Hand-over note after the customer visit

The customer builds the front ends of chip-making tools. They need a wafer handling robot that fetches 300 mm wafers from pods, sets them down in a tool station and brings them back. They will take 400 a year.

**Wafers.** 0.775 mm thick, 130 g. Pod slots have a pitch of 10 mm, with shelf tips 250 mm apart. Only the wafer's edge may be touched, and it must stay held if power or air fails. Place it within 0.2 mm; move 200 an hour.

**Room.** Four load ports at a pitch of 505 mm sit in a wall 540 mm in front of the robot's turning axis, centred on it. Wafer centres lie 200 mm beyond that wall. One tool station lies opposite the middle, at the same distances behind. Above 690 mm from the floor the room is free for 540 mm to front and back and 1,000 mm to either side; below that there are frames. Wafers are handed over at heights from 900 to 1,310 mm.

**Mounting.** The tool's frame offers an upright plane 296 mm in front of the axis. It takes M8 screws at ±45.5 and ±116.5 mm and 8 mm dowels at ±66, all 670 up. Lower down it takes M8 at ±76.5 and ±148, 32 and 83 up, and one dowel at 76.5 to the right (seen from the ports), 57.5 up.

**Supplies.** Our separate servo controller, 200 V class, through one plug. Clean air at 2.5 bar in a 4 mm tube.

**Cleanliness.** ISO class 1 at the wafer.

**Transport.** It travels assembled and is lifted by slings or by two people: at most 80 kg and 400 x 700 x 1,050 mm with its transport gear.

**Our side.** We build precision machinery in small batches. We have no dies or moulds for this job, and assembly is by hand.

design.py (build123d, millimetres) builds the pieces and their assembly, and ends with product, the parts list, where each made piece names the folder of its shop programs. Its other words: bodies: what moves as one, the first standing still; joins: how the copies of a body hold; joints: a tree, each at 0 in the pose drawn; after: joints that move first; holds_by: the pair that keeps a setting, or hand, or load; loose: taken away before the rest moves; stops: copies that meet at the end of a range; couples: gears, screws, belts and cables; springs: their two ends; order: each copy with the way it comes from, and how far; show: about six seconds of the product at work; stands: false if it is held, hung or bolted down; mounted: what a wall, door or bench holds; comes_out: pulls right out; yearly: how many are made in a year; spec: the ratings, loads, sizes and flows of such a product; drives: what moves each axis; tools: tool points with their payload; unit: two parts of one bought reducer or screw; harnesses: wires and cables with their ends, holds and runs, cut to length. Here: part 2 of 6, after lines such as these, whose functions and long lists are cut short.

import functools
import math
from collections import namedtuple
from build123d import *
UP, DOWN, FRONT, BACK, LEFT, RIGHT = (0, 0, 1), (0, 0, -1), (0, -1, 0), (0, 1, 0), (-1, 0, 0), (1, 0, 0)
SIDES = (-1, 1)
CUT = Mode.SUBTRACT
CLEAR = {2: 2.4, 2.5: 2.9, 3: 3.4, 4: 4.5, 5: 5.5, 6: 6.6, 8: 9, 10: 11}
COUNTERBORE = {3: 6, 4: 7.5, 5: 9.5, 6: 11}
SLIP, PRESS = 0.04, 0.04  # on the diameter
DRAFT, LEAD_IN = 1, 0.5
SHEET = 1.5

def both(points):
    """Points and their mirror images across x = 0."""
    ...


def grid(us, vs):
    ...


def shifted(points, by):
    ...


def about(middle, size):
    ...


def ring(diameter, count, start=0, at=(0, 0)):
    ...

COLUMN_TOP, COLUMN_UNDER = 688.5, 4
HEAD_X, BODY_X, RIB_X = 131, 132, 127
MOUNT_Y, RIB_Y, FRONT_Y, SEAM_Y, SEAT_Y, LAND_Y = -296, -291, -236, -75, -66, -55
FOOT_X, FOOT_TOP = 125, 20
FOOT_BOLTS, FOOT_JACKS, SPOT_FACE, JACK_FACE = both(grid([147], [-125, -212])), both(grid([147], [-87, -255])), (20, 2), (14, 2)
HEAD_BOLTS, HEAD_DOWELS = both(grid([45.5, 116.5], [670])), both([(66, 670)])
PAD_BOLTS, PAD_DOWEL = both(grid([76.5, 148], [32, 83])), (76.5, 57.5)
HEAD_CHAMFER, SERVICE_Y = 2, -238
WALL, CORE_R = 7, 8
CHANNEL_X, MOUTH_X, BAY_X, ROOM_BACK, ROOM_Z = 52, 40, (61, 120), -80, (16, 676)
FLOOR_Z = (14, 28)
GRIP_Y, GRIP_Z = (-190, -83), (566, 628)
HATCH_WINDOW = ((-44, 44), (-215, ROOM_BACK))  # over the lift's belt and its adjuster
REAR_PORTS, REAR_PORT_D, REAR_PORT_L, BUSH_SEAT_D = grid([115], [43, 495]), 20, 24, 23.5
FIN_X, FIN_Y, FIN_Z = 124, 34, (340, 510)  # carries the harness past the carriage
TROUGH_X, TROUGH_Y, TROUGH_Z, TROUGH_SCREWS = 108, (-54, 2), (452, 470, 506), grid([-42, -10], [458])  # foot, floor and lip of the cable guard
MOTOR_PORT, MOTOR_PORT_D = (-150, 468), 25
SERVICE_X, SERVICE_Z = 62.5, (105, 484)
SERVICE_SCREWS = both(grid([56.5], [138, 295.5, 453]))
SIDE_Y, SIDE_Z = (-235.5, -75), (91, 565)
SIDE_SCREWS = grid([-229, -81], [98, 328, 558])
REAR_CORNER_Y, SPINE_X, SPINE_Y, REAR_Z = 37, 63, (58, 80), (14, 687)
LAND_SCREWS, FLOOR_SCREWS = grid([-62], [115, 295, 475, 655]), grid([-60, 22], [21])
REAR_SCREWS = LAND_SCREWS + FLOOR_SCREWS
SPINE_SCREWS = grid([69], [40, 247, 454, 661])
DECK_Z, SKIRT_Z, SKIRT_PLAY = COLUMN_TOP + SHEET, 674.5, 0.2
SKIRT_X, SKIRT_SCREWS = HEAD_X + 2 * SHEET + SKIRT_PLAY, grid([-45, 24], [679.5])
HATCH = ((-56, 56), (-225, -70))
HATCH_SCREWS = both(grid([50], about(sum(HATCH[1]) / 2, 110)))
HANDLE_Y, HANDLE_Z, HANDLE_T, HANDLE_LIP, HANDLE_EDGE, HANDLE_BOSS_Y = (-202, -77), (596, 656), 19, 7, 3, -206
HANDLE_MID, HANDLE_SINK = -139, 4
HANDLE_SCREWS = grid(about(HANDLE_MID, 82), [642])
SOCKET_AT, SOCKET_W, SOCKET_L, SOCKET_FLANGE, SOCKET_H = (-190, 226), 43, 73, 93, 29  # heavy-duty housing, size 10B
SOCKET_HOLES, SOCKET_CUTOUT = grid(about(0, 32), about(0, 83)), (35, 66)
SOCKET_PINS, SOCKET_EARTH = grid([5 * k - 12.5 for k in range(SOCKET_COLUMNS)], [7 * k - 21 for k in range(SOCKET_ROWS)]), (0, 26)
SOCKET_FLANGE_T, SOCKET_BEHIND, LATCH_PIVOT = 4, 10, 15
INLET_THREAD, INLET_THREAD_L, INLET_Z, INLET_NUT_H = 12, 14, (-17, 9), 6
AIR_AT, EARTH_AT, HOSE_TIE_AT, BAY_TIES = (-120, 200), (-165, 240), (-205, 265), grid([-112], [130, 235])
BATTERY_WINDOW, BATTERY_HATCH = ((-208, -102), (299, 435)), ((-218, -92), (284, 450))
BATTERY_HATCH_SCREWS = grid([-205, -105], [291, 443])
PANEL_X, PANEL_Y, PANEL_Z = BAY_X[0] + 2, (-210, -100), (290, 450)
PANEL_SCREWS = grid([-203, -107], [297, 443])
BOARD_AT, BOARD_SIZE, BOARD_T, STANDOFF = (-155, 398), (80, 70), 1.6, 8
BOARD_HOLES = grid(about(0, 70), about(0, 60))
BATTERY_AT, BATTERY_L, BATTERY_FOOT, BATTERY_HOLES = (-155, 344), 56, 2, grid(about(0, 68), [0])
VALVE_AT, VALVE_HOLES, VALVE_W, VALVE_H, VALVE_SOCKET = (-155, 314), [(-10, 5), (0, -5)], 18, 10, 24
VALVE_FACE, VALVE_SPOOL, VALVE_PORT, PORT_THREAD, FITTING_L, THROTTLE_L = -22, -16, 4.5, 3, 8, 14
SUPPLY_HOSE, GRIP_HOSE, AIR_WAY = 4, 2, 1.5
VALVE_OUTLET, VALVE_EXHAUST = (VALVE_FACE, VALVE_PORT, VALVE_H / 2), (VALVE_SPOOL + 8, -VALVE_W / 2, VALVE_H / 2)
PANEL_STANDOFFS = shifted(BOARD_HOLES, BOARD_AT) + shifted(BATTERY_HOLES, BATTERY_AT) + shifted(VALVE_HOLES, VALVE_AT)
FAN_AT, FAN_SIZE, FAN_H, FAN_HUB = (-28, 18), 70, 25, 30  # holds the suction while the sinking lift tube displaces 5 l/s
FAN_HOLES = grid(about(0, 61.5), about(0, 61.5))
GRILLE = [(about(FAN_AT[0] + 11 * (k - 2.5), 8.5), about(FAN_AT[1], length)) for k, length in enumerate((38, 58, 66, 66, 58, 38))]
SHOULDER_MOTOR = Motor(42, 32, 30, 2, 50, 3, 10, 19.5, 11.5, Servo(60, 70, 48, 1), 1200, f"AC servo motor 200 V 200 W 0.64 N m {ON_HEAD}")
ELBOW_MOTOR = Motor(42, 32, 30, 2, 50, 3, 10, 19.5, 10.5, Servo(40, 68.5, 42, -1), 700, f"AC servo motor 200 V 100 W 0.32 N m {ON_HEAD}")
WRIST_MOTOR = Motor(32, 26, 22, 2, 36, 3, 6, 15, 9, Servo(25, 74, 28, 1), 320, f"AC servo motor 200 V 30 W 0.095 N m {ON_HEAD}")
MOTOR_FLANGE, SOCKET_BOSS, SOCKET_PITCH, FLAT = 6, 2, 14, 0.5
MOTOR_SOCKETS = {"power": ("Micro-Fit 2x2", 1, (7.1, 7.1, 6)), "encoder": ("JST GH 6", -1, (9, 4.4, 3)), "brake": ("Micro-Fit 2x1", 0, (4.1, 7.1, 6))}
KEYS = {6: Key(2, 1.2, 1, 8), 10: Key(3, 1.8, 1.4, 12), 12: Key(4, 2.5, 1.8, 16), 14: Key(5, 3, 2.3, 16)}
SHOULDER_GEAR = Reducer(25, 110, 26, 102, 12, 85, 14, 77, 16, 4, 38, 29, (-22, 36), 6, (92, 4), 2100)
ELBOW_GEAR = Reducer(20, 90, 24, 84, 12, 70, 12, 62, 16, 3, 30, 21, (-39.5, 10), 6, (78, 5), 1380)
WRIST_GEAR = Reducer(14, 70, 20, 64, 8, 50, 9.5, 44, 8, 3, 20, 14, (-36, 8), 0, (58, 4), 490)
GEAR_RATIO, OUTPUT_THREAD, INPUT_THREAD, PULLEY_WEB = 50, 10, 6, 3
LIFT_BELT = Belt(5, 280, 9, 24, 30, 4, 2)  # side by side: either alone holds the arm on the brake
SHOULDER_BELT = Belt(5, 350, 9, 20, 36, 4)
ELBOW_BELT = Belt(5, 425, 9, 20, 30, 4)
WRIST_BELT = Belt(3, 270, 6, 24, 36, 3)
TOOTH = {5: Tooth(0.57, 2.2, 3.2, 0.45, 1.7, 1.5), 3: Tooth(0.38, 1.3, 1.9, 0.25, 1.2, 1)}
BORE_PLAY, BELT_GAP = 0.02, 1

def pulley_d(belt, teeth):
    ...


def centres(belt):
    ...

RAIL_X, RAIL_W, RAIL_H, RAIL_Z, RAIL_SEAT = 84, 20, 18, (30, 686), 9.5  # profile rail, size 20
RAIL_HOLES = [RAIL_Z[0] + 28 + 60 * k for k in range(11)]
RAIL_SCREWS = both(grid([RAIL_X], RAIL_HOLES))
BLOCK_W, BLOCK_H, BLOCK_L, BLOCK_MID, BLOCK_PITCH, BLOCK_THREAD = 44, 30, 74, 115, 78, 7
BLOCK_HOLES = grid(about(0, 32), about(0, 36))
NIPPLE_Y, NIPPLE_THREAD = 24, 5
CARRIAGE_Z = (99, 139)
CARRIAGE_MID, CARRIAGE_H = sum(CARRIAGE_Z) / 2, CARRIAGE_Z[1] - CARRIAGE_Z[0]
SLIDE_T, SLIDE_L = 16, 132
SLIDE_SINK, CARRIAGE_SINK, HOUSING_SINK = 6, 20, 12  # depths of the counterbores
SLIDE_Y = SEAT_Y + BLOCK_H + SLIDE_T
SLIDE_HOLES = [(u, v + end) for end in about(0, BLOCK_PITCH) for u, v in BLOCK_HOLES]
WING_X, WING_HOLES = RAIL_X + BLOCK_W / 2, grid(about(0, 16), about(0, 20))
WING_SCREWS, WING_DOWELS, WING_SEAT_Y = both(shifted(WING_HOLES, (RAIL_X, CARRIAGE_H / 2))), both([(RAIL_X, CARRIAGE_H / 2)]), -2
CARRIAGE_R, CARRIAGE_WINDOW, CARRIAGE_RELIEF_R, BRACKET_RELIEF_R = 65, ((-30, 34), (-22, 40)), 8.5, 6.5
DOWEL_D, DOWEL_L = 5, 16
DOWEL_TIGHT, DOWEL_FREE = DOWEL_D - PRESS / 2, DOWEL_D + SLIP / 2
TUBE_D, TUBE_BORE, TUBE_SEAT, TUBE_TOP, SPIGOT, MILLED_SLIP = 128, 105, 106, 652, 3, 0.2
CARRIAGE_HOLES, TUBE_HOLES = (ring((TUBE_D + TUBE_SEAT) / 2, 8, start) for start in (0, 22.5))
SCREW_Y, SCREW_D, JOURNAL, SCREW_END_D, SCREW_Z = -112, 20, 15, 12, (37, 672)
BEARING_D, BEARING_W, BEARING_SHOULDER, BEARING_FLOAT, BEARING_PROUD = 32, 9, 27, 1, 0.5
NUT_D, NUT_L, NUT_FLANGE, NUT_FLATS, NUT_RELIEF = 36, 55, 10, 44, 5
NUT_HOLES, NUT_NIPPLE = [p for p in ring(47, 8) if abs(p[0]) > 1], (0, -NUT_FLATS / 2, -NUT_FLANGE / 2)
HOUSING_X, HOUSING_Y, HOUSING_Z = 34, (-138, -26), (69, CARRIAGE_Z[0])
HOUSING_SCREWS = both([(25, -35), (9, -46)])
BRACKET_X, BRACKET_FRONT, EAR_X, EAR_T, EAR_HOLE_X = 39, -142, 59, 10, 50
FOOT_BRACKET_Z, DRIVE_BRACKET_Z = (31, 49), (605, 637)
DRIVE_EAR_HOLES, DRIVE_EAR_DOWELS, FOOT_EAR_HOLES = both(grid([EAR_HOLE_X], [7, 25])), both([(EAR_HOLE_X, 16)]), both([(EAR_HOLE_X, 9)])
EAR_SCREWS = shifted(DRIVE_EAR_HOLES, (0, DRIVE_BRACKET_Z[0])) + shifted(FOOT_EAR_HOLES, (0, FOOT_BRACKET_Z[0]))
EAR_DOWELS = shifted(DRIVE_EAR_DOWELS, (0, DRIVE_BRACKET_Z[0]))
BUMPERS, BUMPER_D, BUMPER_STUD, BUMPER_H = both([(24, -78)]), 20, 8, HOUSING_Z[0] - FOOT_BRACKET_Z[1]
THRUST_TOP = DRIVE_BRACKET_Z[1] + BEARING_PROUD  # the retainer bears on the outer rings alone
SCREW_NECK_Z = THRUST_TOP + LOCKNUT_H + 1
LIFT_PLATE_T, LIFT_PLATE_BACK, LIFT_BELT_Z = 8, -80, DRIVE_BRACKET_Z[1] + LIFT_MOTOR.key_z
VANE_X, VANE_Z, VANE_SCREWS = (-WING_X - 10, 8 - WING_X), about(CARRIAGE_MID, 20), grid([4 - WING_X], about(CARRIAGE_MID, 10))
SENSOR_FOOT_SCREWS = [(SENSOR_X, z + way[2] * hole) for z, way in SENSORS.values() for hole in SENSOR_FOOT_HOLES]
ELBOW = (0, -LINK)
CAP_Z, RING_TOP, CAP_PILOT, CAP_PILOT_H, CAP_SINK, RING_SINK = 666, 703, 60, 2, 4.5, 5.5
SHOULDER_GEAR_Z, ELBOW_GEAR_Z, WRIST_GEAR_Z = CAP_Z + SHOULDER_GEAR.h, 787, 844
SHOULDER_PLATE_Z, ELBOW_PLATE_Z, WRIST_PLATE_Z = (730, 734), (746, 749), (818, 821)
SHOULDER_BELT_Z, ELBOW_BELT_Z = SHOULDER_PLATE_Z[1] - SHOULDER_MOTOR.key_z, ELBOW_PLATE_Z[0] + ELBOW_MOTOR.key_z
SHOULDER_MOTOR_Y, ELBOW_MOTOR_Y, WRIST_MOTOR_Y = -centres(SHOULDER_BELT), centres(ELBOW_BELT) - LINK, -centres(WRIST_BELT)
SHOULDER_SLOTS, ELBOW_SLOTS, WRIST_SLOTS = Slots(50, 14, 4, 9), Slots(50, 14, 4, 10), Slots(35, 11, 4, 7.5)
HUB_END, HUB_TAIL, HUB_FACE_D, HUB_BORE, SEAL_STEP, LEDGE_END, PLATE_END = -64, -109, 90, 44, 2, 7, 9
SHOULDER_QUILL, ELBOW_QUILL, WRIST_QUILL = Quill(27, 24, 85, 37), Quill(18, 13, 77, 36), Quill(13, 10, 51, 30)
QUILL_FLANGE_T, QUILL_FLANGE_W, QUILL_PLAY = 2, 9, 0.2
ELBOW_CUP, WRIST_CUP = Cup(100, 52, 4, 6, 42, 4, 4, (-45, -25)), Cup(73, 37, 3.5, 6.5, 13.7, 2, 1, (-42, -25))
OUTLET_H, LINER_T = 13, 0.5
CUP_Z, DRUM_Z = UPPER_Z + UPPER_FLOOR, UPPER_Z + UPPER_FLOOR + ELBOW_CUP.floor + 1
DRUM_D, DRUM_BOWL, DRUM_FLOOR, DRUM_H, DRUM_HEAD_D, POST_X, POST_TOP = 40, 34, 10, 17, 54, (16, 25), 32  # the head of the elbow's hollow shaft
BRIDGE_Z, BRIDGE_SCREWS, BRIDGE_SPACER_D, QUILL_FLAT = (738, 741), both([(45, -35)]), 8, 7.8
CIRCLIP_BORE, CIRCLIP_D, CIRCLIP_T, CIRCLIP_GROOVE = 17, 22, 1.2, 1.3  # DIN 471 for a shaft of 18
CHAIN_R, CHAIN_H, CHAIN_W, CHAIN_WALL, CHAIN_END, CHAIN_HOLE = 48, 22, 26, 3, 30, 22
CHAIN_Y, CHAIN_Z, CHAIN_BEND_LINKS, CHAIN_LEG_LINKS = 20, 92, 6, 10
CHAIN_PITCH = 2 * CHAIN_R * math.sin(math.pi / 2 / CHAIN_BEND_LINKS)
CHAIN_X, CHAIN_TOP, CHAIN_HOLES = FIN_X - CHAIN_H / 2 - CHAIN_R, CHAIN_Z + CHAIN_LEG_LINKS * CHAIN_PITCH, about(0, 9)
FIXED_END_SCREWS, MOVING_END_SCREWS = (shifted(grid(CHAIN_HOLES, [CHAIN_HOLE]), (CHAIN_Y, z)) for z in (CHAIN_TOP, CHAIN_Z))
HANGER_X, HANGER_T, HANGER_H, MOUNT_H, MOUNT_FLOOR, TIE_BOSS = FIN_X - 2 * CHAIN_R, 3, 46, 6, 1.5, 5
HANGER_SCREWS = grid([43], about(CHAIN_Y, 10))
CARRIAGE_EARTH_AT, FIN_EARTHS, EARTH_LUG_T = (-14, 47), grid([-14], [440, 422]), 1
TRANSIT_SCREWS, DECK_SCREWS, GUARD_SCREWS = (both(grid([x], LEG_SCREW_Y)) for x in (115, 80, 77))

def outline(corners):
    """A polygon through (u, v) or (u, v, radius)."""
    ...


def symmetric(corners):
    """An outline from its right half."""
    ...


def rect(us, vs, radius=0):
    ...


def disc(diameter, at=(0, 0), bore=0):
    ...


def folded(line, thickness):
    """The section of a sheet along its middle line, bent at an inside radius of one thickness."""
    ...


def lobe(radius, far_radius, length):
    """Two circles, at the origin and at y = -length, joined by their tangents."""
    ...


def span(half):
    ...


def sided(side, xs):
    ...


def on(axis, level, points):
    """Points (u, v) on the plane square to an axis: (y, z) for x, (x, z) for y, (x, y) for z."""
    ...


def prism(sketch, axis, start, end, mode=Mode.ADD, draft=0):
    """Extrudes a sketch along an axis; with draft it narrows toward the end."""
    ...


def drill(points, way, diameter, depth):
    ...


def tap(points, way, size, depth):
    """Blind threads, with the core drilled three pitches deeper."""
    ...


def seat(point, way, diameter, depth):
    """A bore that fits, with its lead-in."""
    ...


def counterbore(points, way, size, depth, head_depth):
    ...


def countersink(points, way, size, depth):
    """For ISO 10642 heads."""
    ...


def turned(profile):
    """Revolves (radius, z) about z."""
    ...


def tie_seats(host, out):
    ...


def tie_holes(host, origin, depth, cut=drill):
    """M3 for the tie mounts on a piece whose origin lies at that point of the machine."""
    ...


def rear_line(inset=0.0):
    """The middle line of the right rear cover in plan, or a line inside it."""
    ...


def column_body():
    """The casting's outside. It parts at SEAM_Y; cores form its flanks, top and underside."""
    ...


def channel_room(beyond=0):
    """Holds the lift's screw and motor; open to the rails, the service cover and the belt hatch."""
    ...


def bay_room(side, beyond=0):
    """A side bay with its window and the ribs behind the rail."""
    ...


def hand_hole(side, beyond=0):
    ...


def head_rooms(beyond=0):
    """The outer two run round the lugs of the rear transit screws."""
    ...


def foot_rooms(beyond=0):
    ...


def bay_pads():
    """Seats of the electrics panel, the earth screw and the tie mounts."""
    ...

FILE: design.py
def make_column():
    floor, land, rear_wall = FLOOR_Z[1] - FLOOR_Z[0], HEAD_X - BAY_X[1], SEAT_Y - ROOM_BACK
    with BuildPart() as part:
        add(column_body())
        for room in (channel_room(), head_rooms(), foot_rooms(), *map(bay_room, SIDES), *map(hand_hole, SIDES)):
            add(room, mode=CUT)
        for pad in bay_pads():
            prism(pad, "x", BAY_X[0], PANEL_X)
        # ways of the harness and the exhaust
        drill(on("y", SEAT_Y, REAR_PORTS), FRONT, REAR_PORT_D, REAR_PORT_L)
        drill(on("y", SEAT_Y, REAR_PORTS), BACK, BUSH_SEAT_D, FIN_Y - SEAT_Y)
        drill(on("x", BAY_X[0], [MOTOR_PORT]), LEFT, MOTOR_PORT_D, BAY_X[0] - CHANNEL_X)
        for slot in GRILLE:
            prism(rect(*slot, 3), "z", *FLOOR_Z, CUT)
        # holes for the tool's frame: M8 and 8 H7 in the upright faces, M10 clearance and M8 jacks in the runners
        tap(on("y", MOUNT_Y, HEAD_BOLTS + PAD_BOLTS), BACK, 8, 12)
        drill(on("y", MOUNT_Y, [*HEAD_DOWELS, PAD_DOWEL]), BACK, 8, 10)
        drill(on("z", 0, FOOT_BOLTS), UP, CLEAR[10], FOOT_TOP)
        drill(on("z", FOOT_TOP, FOOT_BOLTS), DOWN, *SPOT_FACE)
        drill(on("z", 0, FOOT_JACKS), UP, 8, FOOT_TOP)
        drill(on("z", FOOT_TOP, FOOT_JACKS), DOWN, *JACK_FACE)
        for point in on("y", MOUNT_Y, [*HEAD_BOLTS, *PAD_BOLTS, *HEAD_DOWELS, PAD_DOWEL]):
            seat(point, BACK, 8, LEAD_IN)
        # holes for covers, handles and the shipping bracket; the last also take eye bolts
        tap(on("y", SERVICE_Y, SERVICE_SCREWS), BACK, 5, 10)
        for side in SIDES:
            tap(on("x", side * BODY_X, SIDE_SCREWS) + on("x", side * HEAD_X, FLOOR_SCREWS), (-side, 0, 0), 5, 10)
            drill(on("x", side * HEAD_X, LAND_SCREWS), (-side, 0, 0), 5, land)
            tap(on("x", side * BODY_X, HANDLE_SCREWS), (-side, 0, 0), 6, 12)
        tap(on("z", COLUMN_TOP, DECK_SCREWS), DOWN, 5, 10)
        tap(on("z", COLUMN_TOP, HATCH_SCREWS), DOWN, 4, 8)
        tap(on("z", COLUMN_TOP, TRANSIT_SCREWS), DOWN, 8, 18)
        # holes for the lift and the electrics
        tap(on("y", SEAT_Y, RAIL_SCREWS), FRONT, 5, 12)
        drill(on("y", SEAT_Y, [(x, z) for x, z in RAIL_SCREWS if not GRIP_Z[0] < z < GRIP_Z[1]]), FRONT, 5, rear_wall + 1)
        tap(on("y", SEAT_Y, EAR_SCREWS), FRONT, 6, 12)
        drill(on("y", SEAT_Y, EAR_DOWELS), FRONT, DOWEL_TIGHT, DOWEL_L / 2)
        drill(on("z", FLOOR_Z[1], shifted(FAN_HOLES, FAN_AT)), DOWN, 4, floor)
        drill(tie_seats("Column", UP), DOWN, 3, floor)
        tap(on("y", LAND_Y, SENSOR_FOOT_SCREWS) + tie_seats("Column", BACK), FRONT, 3, 6)
        drill(on("x", FIN_X, FIXED_END_SCREWS + TROUGH_SCREWS) + tie_seats("Column", LEFT), RIGHT, 3, HEAD_X - FIN_X)
        drill(on("x", FIN_X, FIN_EARTHS), RIGHT, 4, HEAD_X - FIN_X)
        drill(on("x", PANEL_X, [*PANEL_SCREWS, EARTH_AT]), LEFT, 4, PANEL_X - CHANNEL_X)
        drill(tie_seats("Column", RIGHT), LEFT, 3, PANEL_X - CHANNEL_X)
    return part.part


# The column's flat covers lie about the same axes as the column, but with their inner face at 0.
def make_service_cover():
    with BuildPart() as part:
        prism(rect(span(SERVICE_X), SERVICE_Z, 6), "y", 0, -SHEET)
        drill(on("y", 0, SERVICE_SCREWS), FRONT, CLEAR[5], SHEET)
    return part.part


def make_side_cover():
    with BuildPart() as part:
        prism(rect(SIDE_Y, SIDE_Z, 5), "x", 0, SHEET)
        drill(on("x", 0, SIDE_SCREWS), RIGHT, CLEAR[5], SHEET)
    return part.part


def make_connector_cover():
    with BuildPart() as part:
        add(make_side_cover())
        prism(rect(about(SOCKET_AT[0], SOCKET_CUTOUT[0]), about(SOCKET_AT[1], SOCKET_CUTOUT[1]), 2), "x", 0, SHEET, CUT)
        prism(rect(*BATTERY_WINDOW, 8), "x", 0, SHEET, CUT)
        drill(on("x", 0, shifted(SOCKET_HOLES, SOCKET_AT) + BATTERY_HATCH_SCREWS), RIGHT, CLINCH[4][0], SHEET)
        drill(on("x", 0, [AIR_AT]), RIGHT, INLET_THREAD + 0.5, SHEET)
    return part.part


def make_battery_hatch():
    """Opens on the battery, the grip's throttle and the lamps while the robot stays plugged in."""
    with BuildPart() as part:
        prism(rect(*BATTERY_HATCH, 5), "x", 0, SHEET)
        drill(on("x", 0, BATTERY_HATCH_SCREWS), RIGHT, CLEAR[4], SHEET)
    return part.part


def rear_cover(side):
    with BuildPart() as part:
        prism(folded([(side * x, y) for x, y in rear_line()], SHEET), "z", *REAR_Z)
        drill(on("x", side * HEAD_X, REAR_SCREWS), (side, 0, 0), CLEAR[5], SHEET)
        drill(on("x", side * HEAD_X, SKIRT_SCREWS) + on("x", side * (SPINE_X - 2 * SHEET), SPINE_SCREWS), (side, 0, 0), CLINCH[5][0], SHEET)
    return part.part


def make_left_rear_cover():
    return rear_cover(-1)


def make_right_rear_cover():
    return rear_cover(1)


def make_spine_cover():
    x, front, back = SPINE_X - SHEET / 2, SPINE_Y[0] + 2, SPINE_Y[1] - SHEET / 2
    with BuildPart() as part:
        prism(folded([(-x, front), (-x, back), (x, back), (x, front)], SHEET), "z", REAR_Z[0], COLUMN_TOP - 0.5)
        drill(on("x", -SPINE_X, SPINE_SCREWS), RIGHT, CLEAR[5], 2 * SPINE_X)
    return part.part


def make_top_cover():
    x, skirt = SKIRT_X - SHEET / 2, SKIRT_Z - COLUMN_TOP
    with BuildPart() as part:
        prism(folded([(-x, skirt), (-x, SHEET / 2), (x, SHEET / 2), (x, skirt)], SHEET), "y", MOUNT_Y, REAR_CORNER_Y - 2)
        tail = [(HEAD_X - 1, REAR_CORNER_Y - 2), (HEAD_X - 1, REAR_CORNER_Y + 1.5), (SPINE_X, SPINE_Y[0] + 0.5, 2), (SPINE_X, SPINE_Y[1], 3)]
        prism(symmetric(tail), "z", 0, SHEET)
        drill([(0, 0, 0)], UP, TUBE_D + 3, SHEET)  # the fan draws air inward through this gap
        drill(on("z", 0, DECK_SCREWS), UP, CLEAR[5], SHEET)
        drill(on("z", 0, TRANSIT_SCREWS), UP, CLEAR[8], SHEET)
        drill(on("z", 0, HATCH_SCREWS), UP, CLEAR[4], SHEET)
        prism(rect(*HATCH_WINDOW, CORE_R), "z", 0, SHEET, CUT)
        drill(on("x", -x - SHEET, shifted(SKIRT_SCREWS, (0, -COLUMN_TOP))), RIGHT, CLEAR[5], 2 * (x + SHEET))
    return part.part


def make_belt_hatch():
    with BuildPart() as part:
        prism(rect(*HATCH, 5), "z", 0, SHEET)
        drill(on("z", 0, HATCH_SCREWS), UP, CLEAR[4], SHEET)
    return part.part


def make_handle():
    """z points out of the column; the fingers go up behind the lip."""
    width, height = HANDLE_Y[1] - HANDLE_Y[0], HANDLE_Z[1] - HANDLE_Z[0]
    with BuildPart() as part:
        prism(rect(about(0, width), (0, height), 6), "z", 0, HANDLE_T)
        fillet(part.edges().group_by(Axis.Z)[-1], HANDLE_EDGE)
        prism(rect(about(0, width - 20), (-10, GRIP_Z[1] - HANDLE_Z[0]), 6.5), "z", 0, HANDLE_T - HANDLE_LIP, CUT)
        counterbore(on("z", HANDLE_T, shifted(HANDLE_SCREWS, (-HANDLE_MID, -HANDLE_Z[0]))), DOWN, 6, HANDLE_T, HANDLE_SINK)
    return part.part


# ================================================================ connections and electrics
def make_connector_housing():
    with BuildPart() as part:
        prism(rect(about(0, SOCKET_W), about(0, SOCKET_FLANGE), 5), "z", 0, SOCKET_FLANGE_T)
        prism(rect(about(0, SOCKET_W), about(0, SOCKET_L), 5), "z", SOCKET_FLANGE_T, SOCKET_H)
        prism(disc(7, (0, LATCH_PIVOT)), "y", *about(0, SOCKET_L + 10))
        for end in SIDES:
            prism(disc(10, (0, LATCH_PIVOT)), "y", end * (SOCKET_L / 2 + 1.6), end * (SOCKET_L / 2 + 3))
        prism(rect(about(0, SOCKET_CUTOUT[0]), about(0, SOCKET_CUTOUT[1]), 2), "z", SOCKET_H - 9, SOCKET_H, CUT)
        prism(rect(about(0, SOCKET_CUTOUT[0] - 2), about(0, SOCKET_CUTOUT[1] - 10), 2), "z", -SOCKET_BEHIND, SOCKET_H - 2)  # the insert
        drill(on("z", SOCKET_H, SOCKET_PINS), DOWN, 2, 8)
        drill(on("z", 0, SOCKET_HOLES), UP, CLEAR[4], SOCKET_FLANGE_T)
    return part.part


def make_connector_latch():
    cheek = outline([(14, -9, 8), (14, 10, 10), (-34, 14, 4), (-34, -4, 4), (-8, -9, 10)])
    with BuildPart() as part:
        for end in SIDES:
            prism(cheek, "y", end * (SOCKET_L / 2 + 0.2), end * (SOCKET_L / 2 + 1.4))
        prism(rect((-35, -27), (-5, 14), 3), "y", *about(0, SOCKET_L + 7))
        drill([(0, -SOCKET_L, 0)], BACK, 7.2, 2 * SOCKET_L)
    return part.part


def make_air_inlet():
    with BuildPart() as part:
        with BuildSketch():
            RegularPolygon(7.5, 6, major_radius=False)
        extrude(amount=5)
        prism(disc(INLET_THREAD), "z", -INLET_THREAD_L, 0)
        prism(disc(10), "z", *INLET_Z)
        Hole(SUPPLY_HOSE / 2)
    return part.part


def make_electrics_panel():
    with BuildPart() as part:
        prism(rect(PANEL_Y, PANEL_Z, 4), "x", 0, SHEET)
        drill(on("x", 0, PANEL_SCREWS), RIGHT, CLEAR[4], SHEET)
        drill(on("x", 0, PANEL_STANDOFFS), RIGHT, 4.2, SHEET)
    return part.part


def make_battery_board():
    with BuildPart() as part:
        prism(rect(about(0, BOARD_SIZE[0]), about(0, BOARD_SIZE[1]), 2), "z", 0, BOARD_T)
        drill(on("z", 0, BOARD_HOLES), UP, 3.2, BOARD_T)
    return part.part


def make_encoder_battery():
    with BuildPart() as part:
        prism(rect(span(38), span(9), 3), "z", 0, BATTERY_FOOT)
        prism(symmetric([(9, BATTERY_FOOT), (9, 19, 8)]), "x", *about(0, BATTERY_L))
        drill(on("z", 0, BATTERY_HOLES), UP, CLEAR[3], BATTERY_FOOT)
    return part.part


def make_grip_valve():
    """Its passages are drawn without the poppet."""
    middle = VALVE_H / 2
    with BuildPart() as part:
        prism(rect((VALVE_FACE, 4), about(0, VALVE_W), 1), "z", 0, VALVE_H)
        prism(rect((4, 30), span(7), 1), "z", 0, VALVE_H)  # coil
        prism(rect(about(VALVE_SOCKET, 6.1), about(0, 4.8)), "z", VALVE_H - 4.5, VALVE_H, CUT)
        prism(disc(8, (-VALVE_PORT, middle), SUPPLY_HOSE), "x", VALVE_FACE, VALVE_FACE - FITTING_L)
        drill([VALVE_OUTLET], RIGHT, 3, PORT_THREAD + 0.5)
        drill([VALVE_EXHAUST], BACK, 3, PORT_THREAD + 0.5)
        drill(on("x", VALVE_FACE, grid(span(VALVE_PORT), [middle])), RIGHT, AIR_WAY, VALVE_SPOOL - VALVE_FACE)
        prism(disc(2 * AIR_WAY, (VALVE_SPOOL, middle)), "y", *span(VALVE_PORT + AIR_WAY), CUT)
        drill(on("z", 0, VALVE_HOLES), UP, CLEAR[3], VALVE_H)
    return part.part


def make_grip_throttle():
    """Free from thread to tube, throttled from tube to thread: it holds back the cylinder's exhaust, and so slows the pusher as it closes on the wafer."""
    with BuildPart() as part:
        prism(disc(3), "x", 0, PORT_THREAD)
        prism(disc(7), "x", 0, -THROTTLE_L)
        prism(disc(4, (-5, 0)), "z", 0, 8)
        prism(disc(6, (-5, 0)), "z", 8, 11)  # the needle's knob
        prism(disc(AIR_WAY), "x", PORT_THREAD, -THROTTLE_L, CUT)
        drill([(-THROTTLE_L, 0, 0)], RIGHT, GRIP_HOSE, 6)
    return part.part


def make_exhaust_filter():
    with BuildPart() as part:
        turned([(AIR_WAY / 2, -PORT_THREAD), (1.5, -PORT_THREAD), (1.5, 0), (4, 0), (4, 14, 1.5), (0, 14), (0, 10), (AIR_WAY / 2, 10)])
    return part.part


def make_tie_mount():
    with BuildPart() as part:
        prism(rect(span(5), span(7), 1), "z", 0, MOUNT_H)
        prism(rect(span(2), (3.2, 4.8)), "x", *span(5), CUT)
        drill([(0, 0, 0)], UP, CLEAR[3], MOUNT_H)
        drill([(0, 0, MOUNT_FLOOR)], UP, 6.2, MOUNT_H)
    return part.part


def make_cable_bracket():
    """Stands in the carriage's window and takes the chain's moving end; z = 0 lies under the carriage."""
    x = HANGER_X + HANGER_T / 2
    with BuildPart() as part:
        prism(folded([(x, HANGER_H), (x, -HANGER_T / 2), (49, -HANGER_T / 2)], HANGER_T), "y", *about(CHAIN_Y, 22))
        drill(on("z", 0, HANGER_SCREWS), DOWN, CLEAR[3], HANGER_T)
        drill(on("x", HANGER_X, shifted(MOVING_END_SCREWS, (0, -CARRIAGE_Z[0]))), RIGHT, 3, HANGER_T)
        tie_holes("Cable bracket", (0, 0, CARRIAGE_Z[0]), HANGER_T)
    return part.part


def make_cable_guard():
    """A trough on the column's fin, which keeps the harness off the passing guide blocks."""
    (foot, floor, lip), back, front = TROUGH_Z, FIN_X - SHEET / 2, TROUGH_X + SHEET / 2
    with BuildPart() as part:
        prism(folded([(back, foot), (back, floor), (front, floor), (front, lip)], SHEET), "y", *TROUGH_Y)
        fillet(part.edges().filter_by(Axis.X).group_by(Axis.Z)[-1], 3)
        drill(on("x", FIN_X, TROUGH_SCREWS), LEFT, CLEAR[3], SHEET)
    return part.part


def make_chain_end():
    """About its hinge pin; the back at +x is screwed on."""
    half = CHAIN_H / 2
    with BuildPart() as part:
        prism(rect(span(half), (0, CHAIN_END), 3), "y", *about(0, CHAIN_W))
        prism(rect((-half, half - CHAIN_WALL), about(0, CHAIN_W - 2 * CHAIN_WALL)), "z", 0, CHAIN_END, CUT)
        drill(on("x", half, grid(CHAIN_HOLES, [CHAIN_HOLE])), LEFT, CLEAR[3], CHAIN_WALL)
    return part.part


def make_cable_chain():
    """About the middle of its bend, with the lift down; the fixed end is part of it."""
    half, waist = CHAIN_H / 2, CHAIN_PITCH / 6
    with BuildPart() as link:
        cheek = symmetric([(3, -1), (half, waist, 3), (half, CHAIN_PITCH - waist, 3), (3, CHAIN_PITCH + 1)])
        for side in SIDES:
            prism(cheek, "y", side * CHAIN_W / 2, side * (CHAIN_W / 2 - CHAIN_WALL))
            prism(rect(sided(side, (half - 2, half)), about(CHAIN_PITCH / 2, 10)), "y", *about(0, CHAIN_W))
    pins = ring(2 * CHAIN_R, 2 * CHAIN_BEND_LINKS, 180)[:CHAIN_BEND_LINKS] + [(CHAIN_R, k * CHAIN_PITCH) for k in range(CHAIN_LEG_LINKS + 1)]
    with BuildPart() as part:
        with Locations(*[Pos(x, 0, z) * Rot(Y=math.degrees(math.atan2(to_x - x, to_z - z))) for (x, z), (to_x, to_z) in zip(pins, pins[1:])]):
            add(link.part)
        prism(rect(about(-CHAIN_R, CHAIN_H), (0, CHAIN_END)), "y", *about(0, CHAIN_W), CUT)
        with Locations((CHAIN_R, 0, CHAIN_TOP - CHAIN_Z)):
            add(make_chain_end())
    return part.part


def cable_bush(diameter, wall):
    """Lines a hole that the harness passes, and grips it with three barbed ribs; its flange lies on z = 0."""
    outer, inner = diameter / 2, diameter / 2 - 1.2
    ribs = [corner for z in (-6, -4, -2) for corner in ((outer, z - 1.2), (outer + 0.25, z), (outer, z))]
    with BuildPart() as part:
        turned([(inner, 1.5, 1), (inner, -wall, 0.6), (outer, -wall), *ribs, (outer, 0), (outer + 1.5, 0), (outer + 1.5, 1.5, 0.5)])
    return part.part


def make_fan_frame():
    with BuildPart() as part:
        prism(rect(about(0, FAN_SIZE), about(0, FAN_SIZE), 4), "z", 0, FAN_H)
        drill([(0, 0, 0)], UP, FAN_SIZE - 3, FAN_H)
        prism(disc(FAN_HUB), "z", 0, 4)
        prism(rect(about(0, FAN_SIZE), span(1.5)), "z", 0, 3)
        prism(rect(span(1.5), about(0, FAN_SIZE)), "z", 0, 3)
        prism(disc(8), "z", 4, 18)
        drill(on("z", 0, FAN_HOLES), UP, CLEAR[4], FAN_H)
    return part.part


def make_fan_rotor():
    with BuildPart() as blade:
        prism(outline([(-5, 7), (-4, 7), (5, 21), (4, 21)]), "x", 10, FAN_SIZE / 2 - 3)
    with BuildPart() as part:
        prism(disc(FAN_HUB), "z", 4.1, FAN_H - 2)
        with PolarLocations(0, 7):
            add(blade.part)
        drill([(0, 0, 4)], UP, 8.1, 14.1)
    return part.part


# ================================================================ motors, reducers, belts
def motor_holes(motor):
    return ring(motor.circle, 4, 45)


def motor_sockets(motor):
    """Each socket's mouth as a plane that looks outward: in a lying servo's side, or in the rear end of the lift's, which has a brake."""
    if servo := motor.servo:
        middle = (servo.square / 2 + SOCKET_BOSS, servo.way * (servo.reach + 0.6 * servo.length), -motor.length / 2)
        mouth, row = Plane(middle, x_dir=UP, z_dir=RIGHT), Vector(FRONT) * servo.way
    else:
        mouth, row = Plane((0, 0, -motor.length - SOCKET_BOSS), x_dir=RIGHT, z_dir=DOWN), Vector(RIGHT)
    return {name: mouth.shift_origin(mouth.origin + row * side * SOCKET_PITCH) for name, (_, side, _) in MOTOR_SOCKETS.items() if side or not servo}


def octagon(half, waist):
    return symmetric([(waist, -half), (half, -waist), (half, waist), (waist, half)])


def lying_servo(motor):
    """The bevel head's body and neck, its adapter on the servo's flange, the stator and the encoder."""
    servo, axis, half = motor.servo, Pos(Y=-motor.length / 2), motor.servo.square / 2
    prism(disc(motor.circle - 3 * motor.screw), "z", -MOTOR_FLANGE, -motor.length)
    stations = (0, *about(servo.reach, 2 * MOTOR_FLANGE), servo.reach + 0.65 * servo.length, servo.reach + servo.length)
    sections = (disc(0.7 * motor.length), rect(span(half), span(half), 3), octagon(half, 0.65 * half), octagon(half - 0.5, 0.55 * half))
    for section, start, end in zip(sections, stations, stations[1:]):
        prism(axis * section, "y", servo.way * start, servo.way * end)


def motor_case(motor):
    """The flange's face is z = 0 and the shaft points up."""
    half, waist = motor.square / 2, motor.circle * math.sqrt(0.5) - 1.5 * motor.screw - motor.square / 2
    with BuildPart() as part:
        prism(rect(span(half), span(half), 3), "z", -MOTOR_FLANGE, 0)
        if motor.servo:
            lying_servo(motor)
        else:
            prism(octagon(half, waist), "z", -MOTOR_FLANGE, -0.75 * motor.length)
            prism(disc(0.85 * motor.square), "z", -0.75 * motor.length, -motor.length)  # encoder
        prism(disc(motor.pilot - SLIP), "z", 0, motor.pilot_h)
        for name, mouth in motor_sockets(motor).items():
            width, height, depth = MOTOR_SOCKETS[name][2]
            with Locations(mouth):
                Box(width + 2, height + 2, 8, align=(Align.CENTER, Align.CENTER, Align.MAX))
                Box(width, height, depth, align=(Align.CENTER, Align.CENTER, Align.MAX), mode=CUT)
        drill(on("z", 0, motor_holes(motor)), DOWN, CLEAR[motor.screw], MOTOR_FLANGE)
        drill([(0, 0, motor.pilot_h)], DOWN, motor.shaft + 0.1, motor.pilot_h + motor.length / 2 + 0.1)
    return part.part


def key_outline(shaft, z=0):
    with BuildSketch() as sketch, Locations((0, z)):
        SlotOverall(KEYS[shaft].length, KEYS[shaft].size, rotation=90)
    return sketch.sketch


def keyseat(shaft, z):
    prism(key_outline(shaft, z), "x", shaft / 2 - KEYS[shaft].shaft_depth, shaft / 2, CUT)


def drive_face(shaft):
    """How far from the axis a pulley's set screw bears: on the key's back, or on a flat."""
    return shaft / 2 + (KEYS[shaft].size - KEYS[shaft].shaft_depth if shaft in KEYS else -FLAT)


def parallel_key(shaft):
    with BuildPart() as part:
        prism(key_outline(shaft), "x", shaft / 2 - KEYS[shaft].shaft_depth, drive_face(shaft))
    return part.part


def motor_shaft(motor):
    with BuildPart() as part:
        prism(disc(motor.shaft), "z", -motor.length / 2, motor.shaft_l)
        chamfer(part.edges().group_by(Axis.Z)[-1], 0.3)
        keyseat(motor.shaft, motor.key_z)
    return part.part


def motor_plate(name, motor, motor_y, slots, levels):
    """Slots let the motor slide along y to tension its belt."""
    thickness = levels[1] - levels[0]
    with BuildPart() as part:
        with BuildSketch():
            RectangleRounded(2 * (slots.x + thickness + 3.5), 2 * (slots.y + PLATE_END), 4)
            Circle(motor.pilot / 2, mode=CUT)
            with GridLocations(2 * slots.x, 2 * slots.y, 2, 2):
                SlotCenterToCenter(4, CLEAR[slots.screw], rotation=90, mode=CUT)
        extrude(amount=thickness)
        drill(on("z", 0, motor_holes(motor)), UP, motor.screw, thickness)
        tie_holes(name, (0, motor_y, levels[0]), thickness)
    return part.part


def make_shoulder_motor_plate():
    return motor_plate("Shoulder motor plate", SHOULDER_MOTOR, SHOULDER_MOTOR_Y, SHOULDER_SLOTS, SHOULDER_PLATE_Z)


def make_elbow_motor_plate():
    return motor_plate("Elbow motor plate", ELBOW_MOTOR, ELBOW_MOTOR_Y, ELBOW_SLOTS, ELBOW_PLATE_Z)


def make_wrist_motor_plate():
    return motor_plate("Wrist motor plate", WRIST_MOTOR, WRIST_MOTOR_Y, WRIST_SLOTS, WRIST_PLATE_Z)


def housing_holes(gear, at=(0, 0)):
    return ring(gear.circle, gear.count, 180 / gear.count, at)


def output_holes(gear, at=(0, 0)):
    return ring(gear.output_circle, gear.output_count, 180 / gear.output_count, at)


def input_holes(gear, at=(0, 0)):
    return ring((gear.shaft + gear.bore) / 2, gear.shaft_count, 30, at)


def pulley_end(gear):
    return max(gear.shaft_z, key=abs)


def reducer_housing(gear):
    """Flexspline flange and the crossed-roller bearing's outer ring."""
    with BuildPart() as part:
        prism(disc(gear.d - SLIP, bore=gear.shaft + 0.1), "z", -gear.h, 0)
        drill([(0, 0, 0)], DOWN, gear.output + 0.1, gear.h / 2 + 0.1)
        drill([(0, 0, -gear.h)], UP, gear.d * CAP_PILOT // SHOULDER_GEAR.d, 3)
        drill(on("z", 0, housing_holes(gear)), DOWN, CLEAR[gear.screw], gear.h)
    return part.part


def reducer_output(gear):
    """Circular spline and the crossed-roller bearing's inner ring."""
    with BuildPart() as part:
        prism(disc(gear.output - SLIP, bore=gear.shaft + 0.1), "z", -gear.h / 2, gear.output_h)
        drill(on("z", gear.output_h, output_holes(gear)), DOWN, gear.screw, OUTPUT_THREAD)
    return part.part


def wave_generator(gear):
    end, inward = pulley_end(gear), -math.copysign(1, pulley_end(gear))
    with BuildPart() as part:
        prism(disc(gear.shaft, bore=gear.bore), "z", *gear.shaft_z)
        if gear.shaft_count:
            drill(on("z", end, input_holes(gear)), (0, 0, inward), 3, INPUT_THREAD)
        else:
            for turn in (0, 90):
                prism(Rot(Z=turn) * rect((drive_face(gear.shaft), gear.shaft), span(gear.shaft)), "z", end, end + 10 * inward, CUT)
    return part.part


def lip_seal(gear):
    """The lip is drawn free, 0.2 into the reducer's output."""
    inner, outer, height = gear.output / 2 - 0.2, gear.seal[0] / 2, gear.seal[1]
    with BuildPart() as part:
        turned([(inner, 0.5), (inner + 1, 0.5), (inner + 1.5, height - 1), (outer - 1, height - 1), (outer - 1, 0), (outer, 0),
                (outer, height), (inner + 0.6, height), (inner, 1.5)])
    return part.part


def pulley_width(belt):
    return belt.count * (belt.width + BELT_GAP) + BELT_GAP

def toothed_rim(belt, teeth):
    """About the belt's middle plane."""
    tooth, radius = TOOTH[belt.pitch], pulley_d(belt, teeth) / 2
    with BuildSketch() as rim:
        Circle(radius)
        with PolarLocations(radius, teeth):
            SlotOverall(2 * tooth.depth, tooth.width, mode=CUT)
        fillet([v for v in rim.vertices() if abs(math.hypot(v.X, v.Y) - radius) < 1e-4], tooth.tip)
    prism(rim.sketch, "z", *about(0, pulley_width(belt)))


def keyed_pulley(belt, teeth, bore, flanged=False):
    """A set screw along x bears on the key."""
    diameter, half = pulley_d(belt, teeth), pulley_width(belt) / 2
    with BuildPart() as part:
        toothed_rim(belt, teeth)
        for end in SIDES if flanged else ():
            prism(disc(diameter + belt.pitch), "z", end * half, end * (half + TOOTH[belt.pitch].flange))
        Hole((bore + BORE_PLAY) / 2)
        prism(rect((0, bore / 2 + KEYS[bore].hub_depth), about(0, KEYS[bore].size)), "z", -diameter, diameter, CUT)
        drill([(0, 0, 0)], RIGHT, belt.screw, diameter / 2)
    return part.part


def web_bore(gear):
    return gear.bore - 1


def bolted_pulley(belt, gear, shaft_end):
    """A cup that centres on the reducer's input shaft; its web is screwed to the shaft's end."""
    half = pulley_width(belt) / 2
    with BuildPart() as part:
        toothed_rim(belt, belt.large)
        prism(disc(gear.shaft + 8), "z", half, shaft_end + PULLEY_WEB)
        Hole(web_bore(gear) / 2)
        seat((0, 0, -half), UP, gear.shaft + BORE_PLAY, half + shaft_end)
        drill(on("z", shaft_end, input_holes(gear)), UP, CLEAR[3], PULLEY_WEB)
    return part.part


def make_lift_pulley():
    """It stands on the screw's shoulder."""
    return keyed_pulley(LIFT_BELT, LIFT_BELT.large, SCREW_END_D)


def make_shoulder_pulley():
    return bolted_pulley(SHOULDER_BELT, SHOULDER_GEAR, SHOULDER_GEAR_Z + pulley_end(SHOULDER_GEAR) - SHOULDER_BELT_Z)


def make_elbow_pulley():
    """It is fitted upside down."""
    return bolted_pulley(ELBOW_BELT, ELBOW_GEAR, ELBOW_BELT_Z - ELBOW_GEAR_Z - pulley_end(ELBOW_GEAR))


def make_wrist_pulley():
    """Two set screws, square to each other, bear on the shaft's flats and take up the bore's play."""
    with BuildPart() as part:
        toothed_rim(WRIST_BELT, WRIST_BELT.large)
        Hole((WRIST_GEAR.shaft + BORE_PLAY) / 2)
        for way in (RIGHT, BACK):
            drill([(0, 0, 0)], way, WRIST_BELT.screw, pulley_d(WRIST_BELT, WRIST_BELT.large) / 2)
    return part.part


def toothed_belt(belt):
    """Round the driven pulley at the origin and the motor's toward -y."""
    # the belt's back without its teeth
    large, small, back = pulley_d(belt, belt.large) / 2 + 0.02, pulley_d(belt, belt.small) / 2 + 0.02, TOOTH[belt.pitch].back
    with BuildPart() as part:
        prism(lobe(large + back, small + back, centres(belt)), "z", *about(0, belt.width))
        prism(lobe(large, small, centres(belt)), "z", *about(0, belt.width), CUT)
    return part.part


def quill_holes(size, at=(0, 0)):
    return ring(size.circle, 2, 0, at)


def quill_tube(size):
    """The free end of a hollow shaft of acetal, which keeps the harness off the wave generator."""
    outer = (size.d - QUILL_PLAY) / 2
    return [(size.bore / 2, -size.length, 0.8), (outer, -size.length, 0.3), (outer, 0)]


def cup_wall(cup):
    """From the hub's foot, over the rim, to the floor."""
    rim = cup.d / 2
    return [(cup.hub / 2, 0), (cup.hub / 2, cup.under), (rim, cup.under, 0.5), (rim, cup.h), (rim - cup.wall, cup.h, 0.8), (rim - cup.wall, cup.floor, cup.corner)]


def make_shoulder_hollow_shaft():
    """Its flange is screwed on at z = 0."""
    size, rim = SHOULDER_QUILL, SHOULDER_QUILL.d / 2 + QUILL_FLANGE_W
    with BuildPart() as part:
        turned([(size.bore / 2, QUILL_FLANGE_T, 1.5), *quill_tube(size), (rim, 0), (rim, QUILL_FLANGE_T, 0.5)])
        drill(on("z", 0, quill_holes(size)), UP, CLEAR[3], QUILL_FLANGE_T)
    return part.part


def elbow_shaft_blank():
    with BuildPart() as part:
        turned([(ELBOW_QUILL.bore / 2, DRUM_FLOOR, 9), *quill_tube(ELBOW_QUILL), (DRUM_D / 2, 0, 1), (DRUM_D / 2, DRUM_H - 2, 3),
                (DRUM_HEAD_D / 2, DRUM_H + 4, 3), (DRUM_HEAD_D / 2, POST_TOP), (DRUM_BOWL / 2, POST_TOP), (DRUM_BOWL / 2, DRUM_FLOOR, 1)])
    return part.part


def make_elbow_hollow_shaft():
    """Stands still with the lower link. The harness rises through its head, is tied to the post there, and winds down round the drum."""
    bridge_under, bridge_top = (z - DRUM_Z for z in BRIDGE_Z)
    with BuildPart() as part:
        add(elbow_shaft_blank())
        for xs in ((-DRUM_D, POST_X[0]), (POST_X[1], DRUM_D)):
            prism(rect(xs, span(DRUM_D)), "z", DRUM_H, POST_TOP, CUT)
        tie_holes("Elbow hollow shaft", (*ELBOW, DRUM_Z), POST_X[1] - POST_X[0])
        prism(rect((QUILL_FLAT, DRUM_D), span(DRUM_D)), "z", -ELBOW_QUILL.length, bridge_top, CUT)
        prism(disc(DRUM_D, bore=CIRCLIP_BORE), "z", bridge_under - CIRCLIP_GROOVE, bridge_under, CUT)
    return part.part


def make_elbow_shaft_bridge():
    """Its hole has a flat, which keeps the hollow shaft from turning."""
    (x, y), thickness, play = BRIDGE_SCREWS[1], BRIDGE_Z[1] - BRIDGE_Z[0], QUILL_PLAY / 2
    with BuildPart() as part:
        prism(symmetric([(x + 7, y - 7, 5), (x + 7, y + 4, 5), (7, 16, 10)]), "z", 0, thickness)
        prism(disc(ELBOW_QUILL.d) & rect((-x, QUILL_FLAT + play), span(x)), "z", 0, thickness, CUT)
        drill(on("z", 0, BRIDGE_SCREWS), UP, CLEAR[4], thickness)
    return part.part


def make_elbow_circlip():
    with BuildPart() as part:
        with BuildSketch():
            Circle(CIRCLIP_D / 2)
            with Locations(*grid([CIRCLIP_D / 2], span(3))):
                Circle(2)
                Circle(1, mode=CUT)
            Circle(CIRCLIP_BORE / 2, mode=CUT)
            add(rect((0, CIRCLIP_D), span(1.2)), mode=CUT)
        extrude(amount=-CIRCLIP_T)
    return part.part


def elbow_outlet():
    return rect(ELBOW_CUP.outlet, (ELBOW_CUP.floor, ELBOW_CUP.floor + OUTLET_H), 5.5)


def make_elbow_coil_cup():
    inner = ELBOW_QUILL.d / 2 + 1
    with BuildPart() as part:
        turned([(inner, ELBOW_CUP.floor), (inner, 0), *cup_wall(ELBOW_CUP)])
        prism(elbow_outlet(), "y", 0, ELBOW_CUP.d, CUT)
        countersink(on("z", ELBOW_CUP.floor, quill_holes(ELBOW_QUILL)), DOWN, 3, ELBOW_CUP.floor)
    return part.part


def wrist_outlet():
    return rect(WRIST_CUP.outlet, (-WRIST_CUP.d / 2, 0), 4)


def make_wrist_hollow_shaft():
    """Turns with the hand, and opens like a horn into the cup for the harness's spiral."""
    with BuildPart() as part:
        turned([(WRIST_QUILL.bore / 2, WRIST_CUP.floor, 6), *quill_tube(WRIST_QUILL), *cup_wall(WRIST_CUP)])
        prism(wrist_outlet(), "z", WRIST_CUP.floor, WRIST_CUP.h, CUT)
        countersink(on("z", WRIST_CUP.floor, quill_holes(WRIST_QUILL)), DOWN, 3, WRIST_CUP.floor)
    return part.part


# ================================================================ lift
def rail_section(width, height, gap=0.0):
    half, groove = width / 2 + gap, width / 10
    return symmetric([(half, 0), (half, 0.4 * height), (half - groove, 0.55 * height), (half, 0.75 * height), (half, height + gap)])


def make_guide_rail():
    with BuildPart() as part:
        prism(rail_section(RAIL_W, RAIL_H), "z", 0, RAIL_Z[1] - RAIL_Z[0])
        counterbore([(0, RAIL_H, z - RAIL_Z[0]) for z in RAIL_HOLES], FRONT, 5, RAIL_H, RAIL_H - RAIL_SEAT)
    return part.part


def make_guide_block():
    with BuildPart() as part:
        prism(rect(about(0, BLOCK_W), (4, BLOCK_H)), "z", *about(0, 51))
        prism(rect(about(0, BLOCK_W - 1), (4, BLOCK_H - 1), 2), "z", *about(0, BLOCK_L))  # end caps with wipers
        prism(rail_section(RAIL_W, RAIL_H, 0.05), "z", *about(0, BLOCK_L), CUT)
        drill(on("y", BLOCK_H, BLOCK_HOLES), FRONT, 5, BLOCK_THREAD)
        drill([(0, NIPPLE_Y, BLOCK_L / 2)], DOWN, 6, NIPPLE_THREAD + 1)
        drill([(0, NIPPLE_Y, -BLOCK_L / 2)], UP, 6, NIPPLE_THREAD + 1)
    return part.part


def make_grease_nipple():
    """DIN 3405 A, M6: its low head leaves the bumpers their travel."""
    with BuildPart() as part:
        turned([(0.75, -NIPPLE_THREAD), (3, -NIPPLE_THREAD), (3, 3), (2.5, 3), (0.75, 1.5)])
        with BuildSketch():
            RegularPolygon(3.5, 6, major_radius=False)
            Circle(2.75, mode=CUT)
        extrude(amount=3)
    return part.part


def make_slide_plate():
    with BuildPart() as part:
        prism(rect(about(0, BLOCK_W), about(0, SLIDE_L), 3), "y", -SLIDE_T, 0)
        counterbore(on("y", 0, SLIDE_HOLES), FRONT, 5, SLIDE_T, SLIDE_SINK)
        drill(on("y", 0, shifted(WING_HOLES, (0, CARRIAGE_MID - BLOCK_MID))), FRONT, 6, SLIDE_T)
        drill([(0, 0, CARRIAGE_MID - BLOCK_MID)], FRONT, DOWEL_TIGHT, SLIDE_T)
    return part.part


def reliefs(x, y, radius):
    """Let the cutter run out of the corners, so that a face at y is flat from x outward."""
    with BuildSketch() as sketch, Locations(*both([(x + radius, y - radius)])):
        SlotCenterToCenter(2 * radius, 2 * radius)
    return sketch.sketch


def make_carriage():
    with BuildPart() as part:
        with BuildSketch() as plan:
            Circle(CARRIAGE_R)
            add(rect(span(WING_X), (SLIDE_Y, 0)))
            fillet([v for v in plan.vertices() if abs(v.Y) < 1 and abs(v.X) < CARRIAGE_R + 1], CARRIAGE_RELIEF_R)
            add(reliefs(RAIL_X - BLOCK_W / 2, SLIDE_Y, CARRIAGE_RELIEF_R), mode=CUT)
        extrude(amount=CARRIAGE_H)
        prism(disc(TUBE_SEAT - MILLED_SLIP), "z", CARRIAGE_H, CARRIAGE_H + SPIGOT)
        chamfer(part.edges().group_by(Axis.Z)[-1], LEAD_IN)
        prism(rect(*CARRIAGE_WINDOW, 10), "z", 0, CARRIAGE_H + SPIGOT, CUT)  # way for the harness
        counterbore(on("z", 0, CARRIAGE_HOLES), UP, 5, CARRIAGE_H, CARRIAGE_SINK)
        tap(on("z", 0, HOUSING_SCREWS), UP, 6, 14)
        tap(on("z", 0, HANGER_SCREWS), UP, 3, 8)
        tap([(*CARRIAGE_EARTH_AT, 0)], UP, 4, 9)
        drill(on("y", SLIDE_Y, WING_SCREWS), BACK, CLEAR[6], -SLIDE_Y)
        drill(on("y", WING_SEAT_Y, WING_SCREWS), BACK, COUNTERBORE[6], 8)
        drill(on("y", SLIDE_Y, WING_DOWELS), BACK, DOWEL_FREE, -SLIDE_Y)
        tap(on("y", 0, shifted(VANE_SCREWS, (0, -CARRIAGE_Z[0]))), FRONT, 3, 8)
    return part.part


def make_lift_tube():
    """The bore stays as extruded, but for a seat at each end."""
    length = TUBE_TOP - CARRIAGE_Z[1]
    with BuildPart() as part:
        prism(disc(TUBE_D), "z", 0, length)
        chamfer(part.edges().filter_by(GeomType.CIRCLE), LEAD_IN)
        drill([(0, 0, 0)], UP, TUBE_BORE, length)
        seat((0, 0, 0), UP, TUBE_SEAT, SPIGOT + 2)
        seat((0, 0, length), DOWN, TUBE_SEAT, SPIGOT + 2)
        tap(on("z", 0, CARRIAGE_HOLES), UP, 5, 12)
        tap(on("z", length, TUBE_HOLES), DOWN, 4, 12)
    return part.part


def make_ball_screw():
    """z = 0 is the floor, as on the column."""
    with BuildPart() as part:
        prism(disc(SCREW_D), "z", FOOT_BRACKET_Z[1], THRUST_TOP - 2 * BEARING_W)  # without the balls' groove
        prism(disc(JOURNAL), "z", SCREW_Z[0], SCREW_NECK_Z)
        prism(disc(SCREW_END_D), "z", SCREW_NECK_Z, SCREW_Z[1])
        chamfer(part.edges().group_by(Axis.Z)[0] + part.edges().group_by(Axis.Z)[-1], LEAD_IN)
        keyseat(SCREW_END_D, LIFT_BELT_Z)
    return part.part


def make_ball_nut():
    with BuildPart() as part:
        with BuildSketch():
            Circle(29)
            Rectangle(58, NUT_FLATS, mode=Mode.INTERSECT)
        extrude(amount=-NUT_FLANGE)
        prism(disc(NUT_D - SLIP), "z", 0, NUT_L - NUT_FLANGE)
        Hole(SCREW_D / 2 + 0.05)
        drill(on("z", 0, NUT_HOLES), DOWN, CLEAR[5], NUT_FLANGE)
        drill([NUT_NIPPLE], BACK, 6, NIPPLE_THREAD + 1)
        drill([NUT_NIPPLE], BACK, 2, NUT_FLATS / 2)
    return part.part


def make_nut_housing():
    height = HOUSING_Z[1] - HOUSING_Z[0]
    with BuildPart() as part:
        prism(rect(span(HOUSING_X), HOUSING_Y, 6), "z", 0, height)
        seat((0, SCREW_Y, 0), UP, NUT_D, height)
        tap(on("z", 0, shifted(NUT_HOLES, (0, SCREW_Y))), UP, 5, 12)
        counterbore(on("z", 0, HOUSING_SCREWS), UP, 6, height, HOUSING_SINK)
    return part.part


def bracket_plan():
    """Reaches into the channel; its ears lie on the rails' seat, clear of the lift tube."""
    back = SEAT_Y + EAR_T
    with BuildSketch() as sketch:
        add(symmetric([(BRACKET_X, BRACKET_FRONT, 5), (BRACKET_X, SEAT_Y), (EAR_X, SEAT_Y), (EAR_X, back, 2), (BRACKET_X - 3, back, 4), (16, SEAT_Y - 2, 10)]))
        add(reliefs(BRACKET_X, SEAT_Y, BRACKET_RELIEF_R), mode=CUT)
    return sketch.sketch


def make_foot_bracket():
    height = FOOT_BRACKET_Z[1] - FOOT_BRACKET_Z[0]
    with BuildPart() as part:
        prism(bracket_plan(), "z", 0, height)
        for side in SIDES:  # two feet pass a blow on the bumpers to the column's floor
            prism(bracket_plan() & rect(sided(side, (BRACKET_X, 2 * EAR_X)), (SEAT_Y + 2, 0)), "z", FLOOR_Z[1] - FOOT_BRACKET_Z[0], 0)
        seat((0, SCREW_Y, height), DOWN, BEARING_D, BEARING_W + BEARING_FLOAT)  # the outer ring floats
        drill([(0, SCREW_Y, height)], DOWN, BEARING_SHOULDER, height)
        drill(on("y", SEAT_Y, FOOT_EAR_HOLES), BACK, CLEAR[6], EAR_T)
        tap(on("z", height, BUMPERS), DOWN, 5, 10)
    return part.part
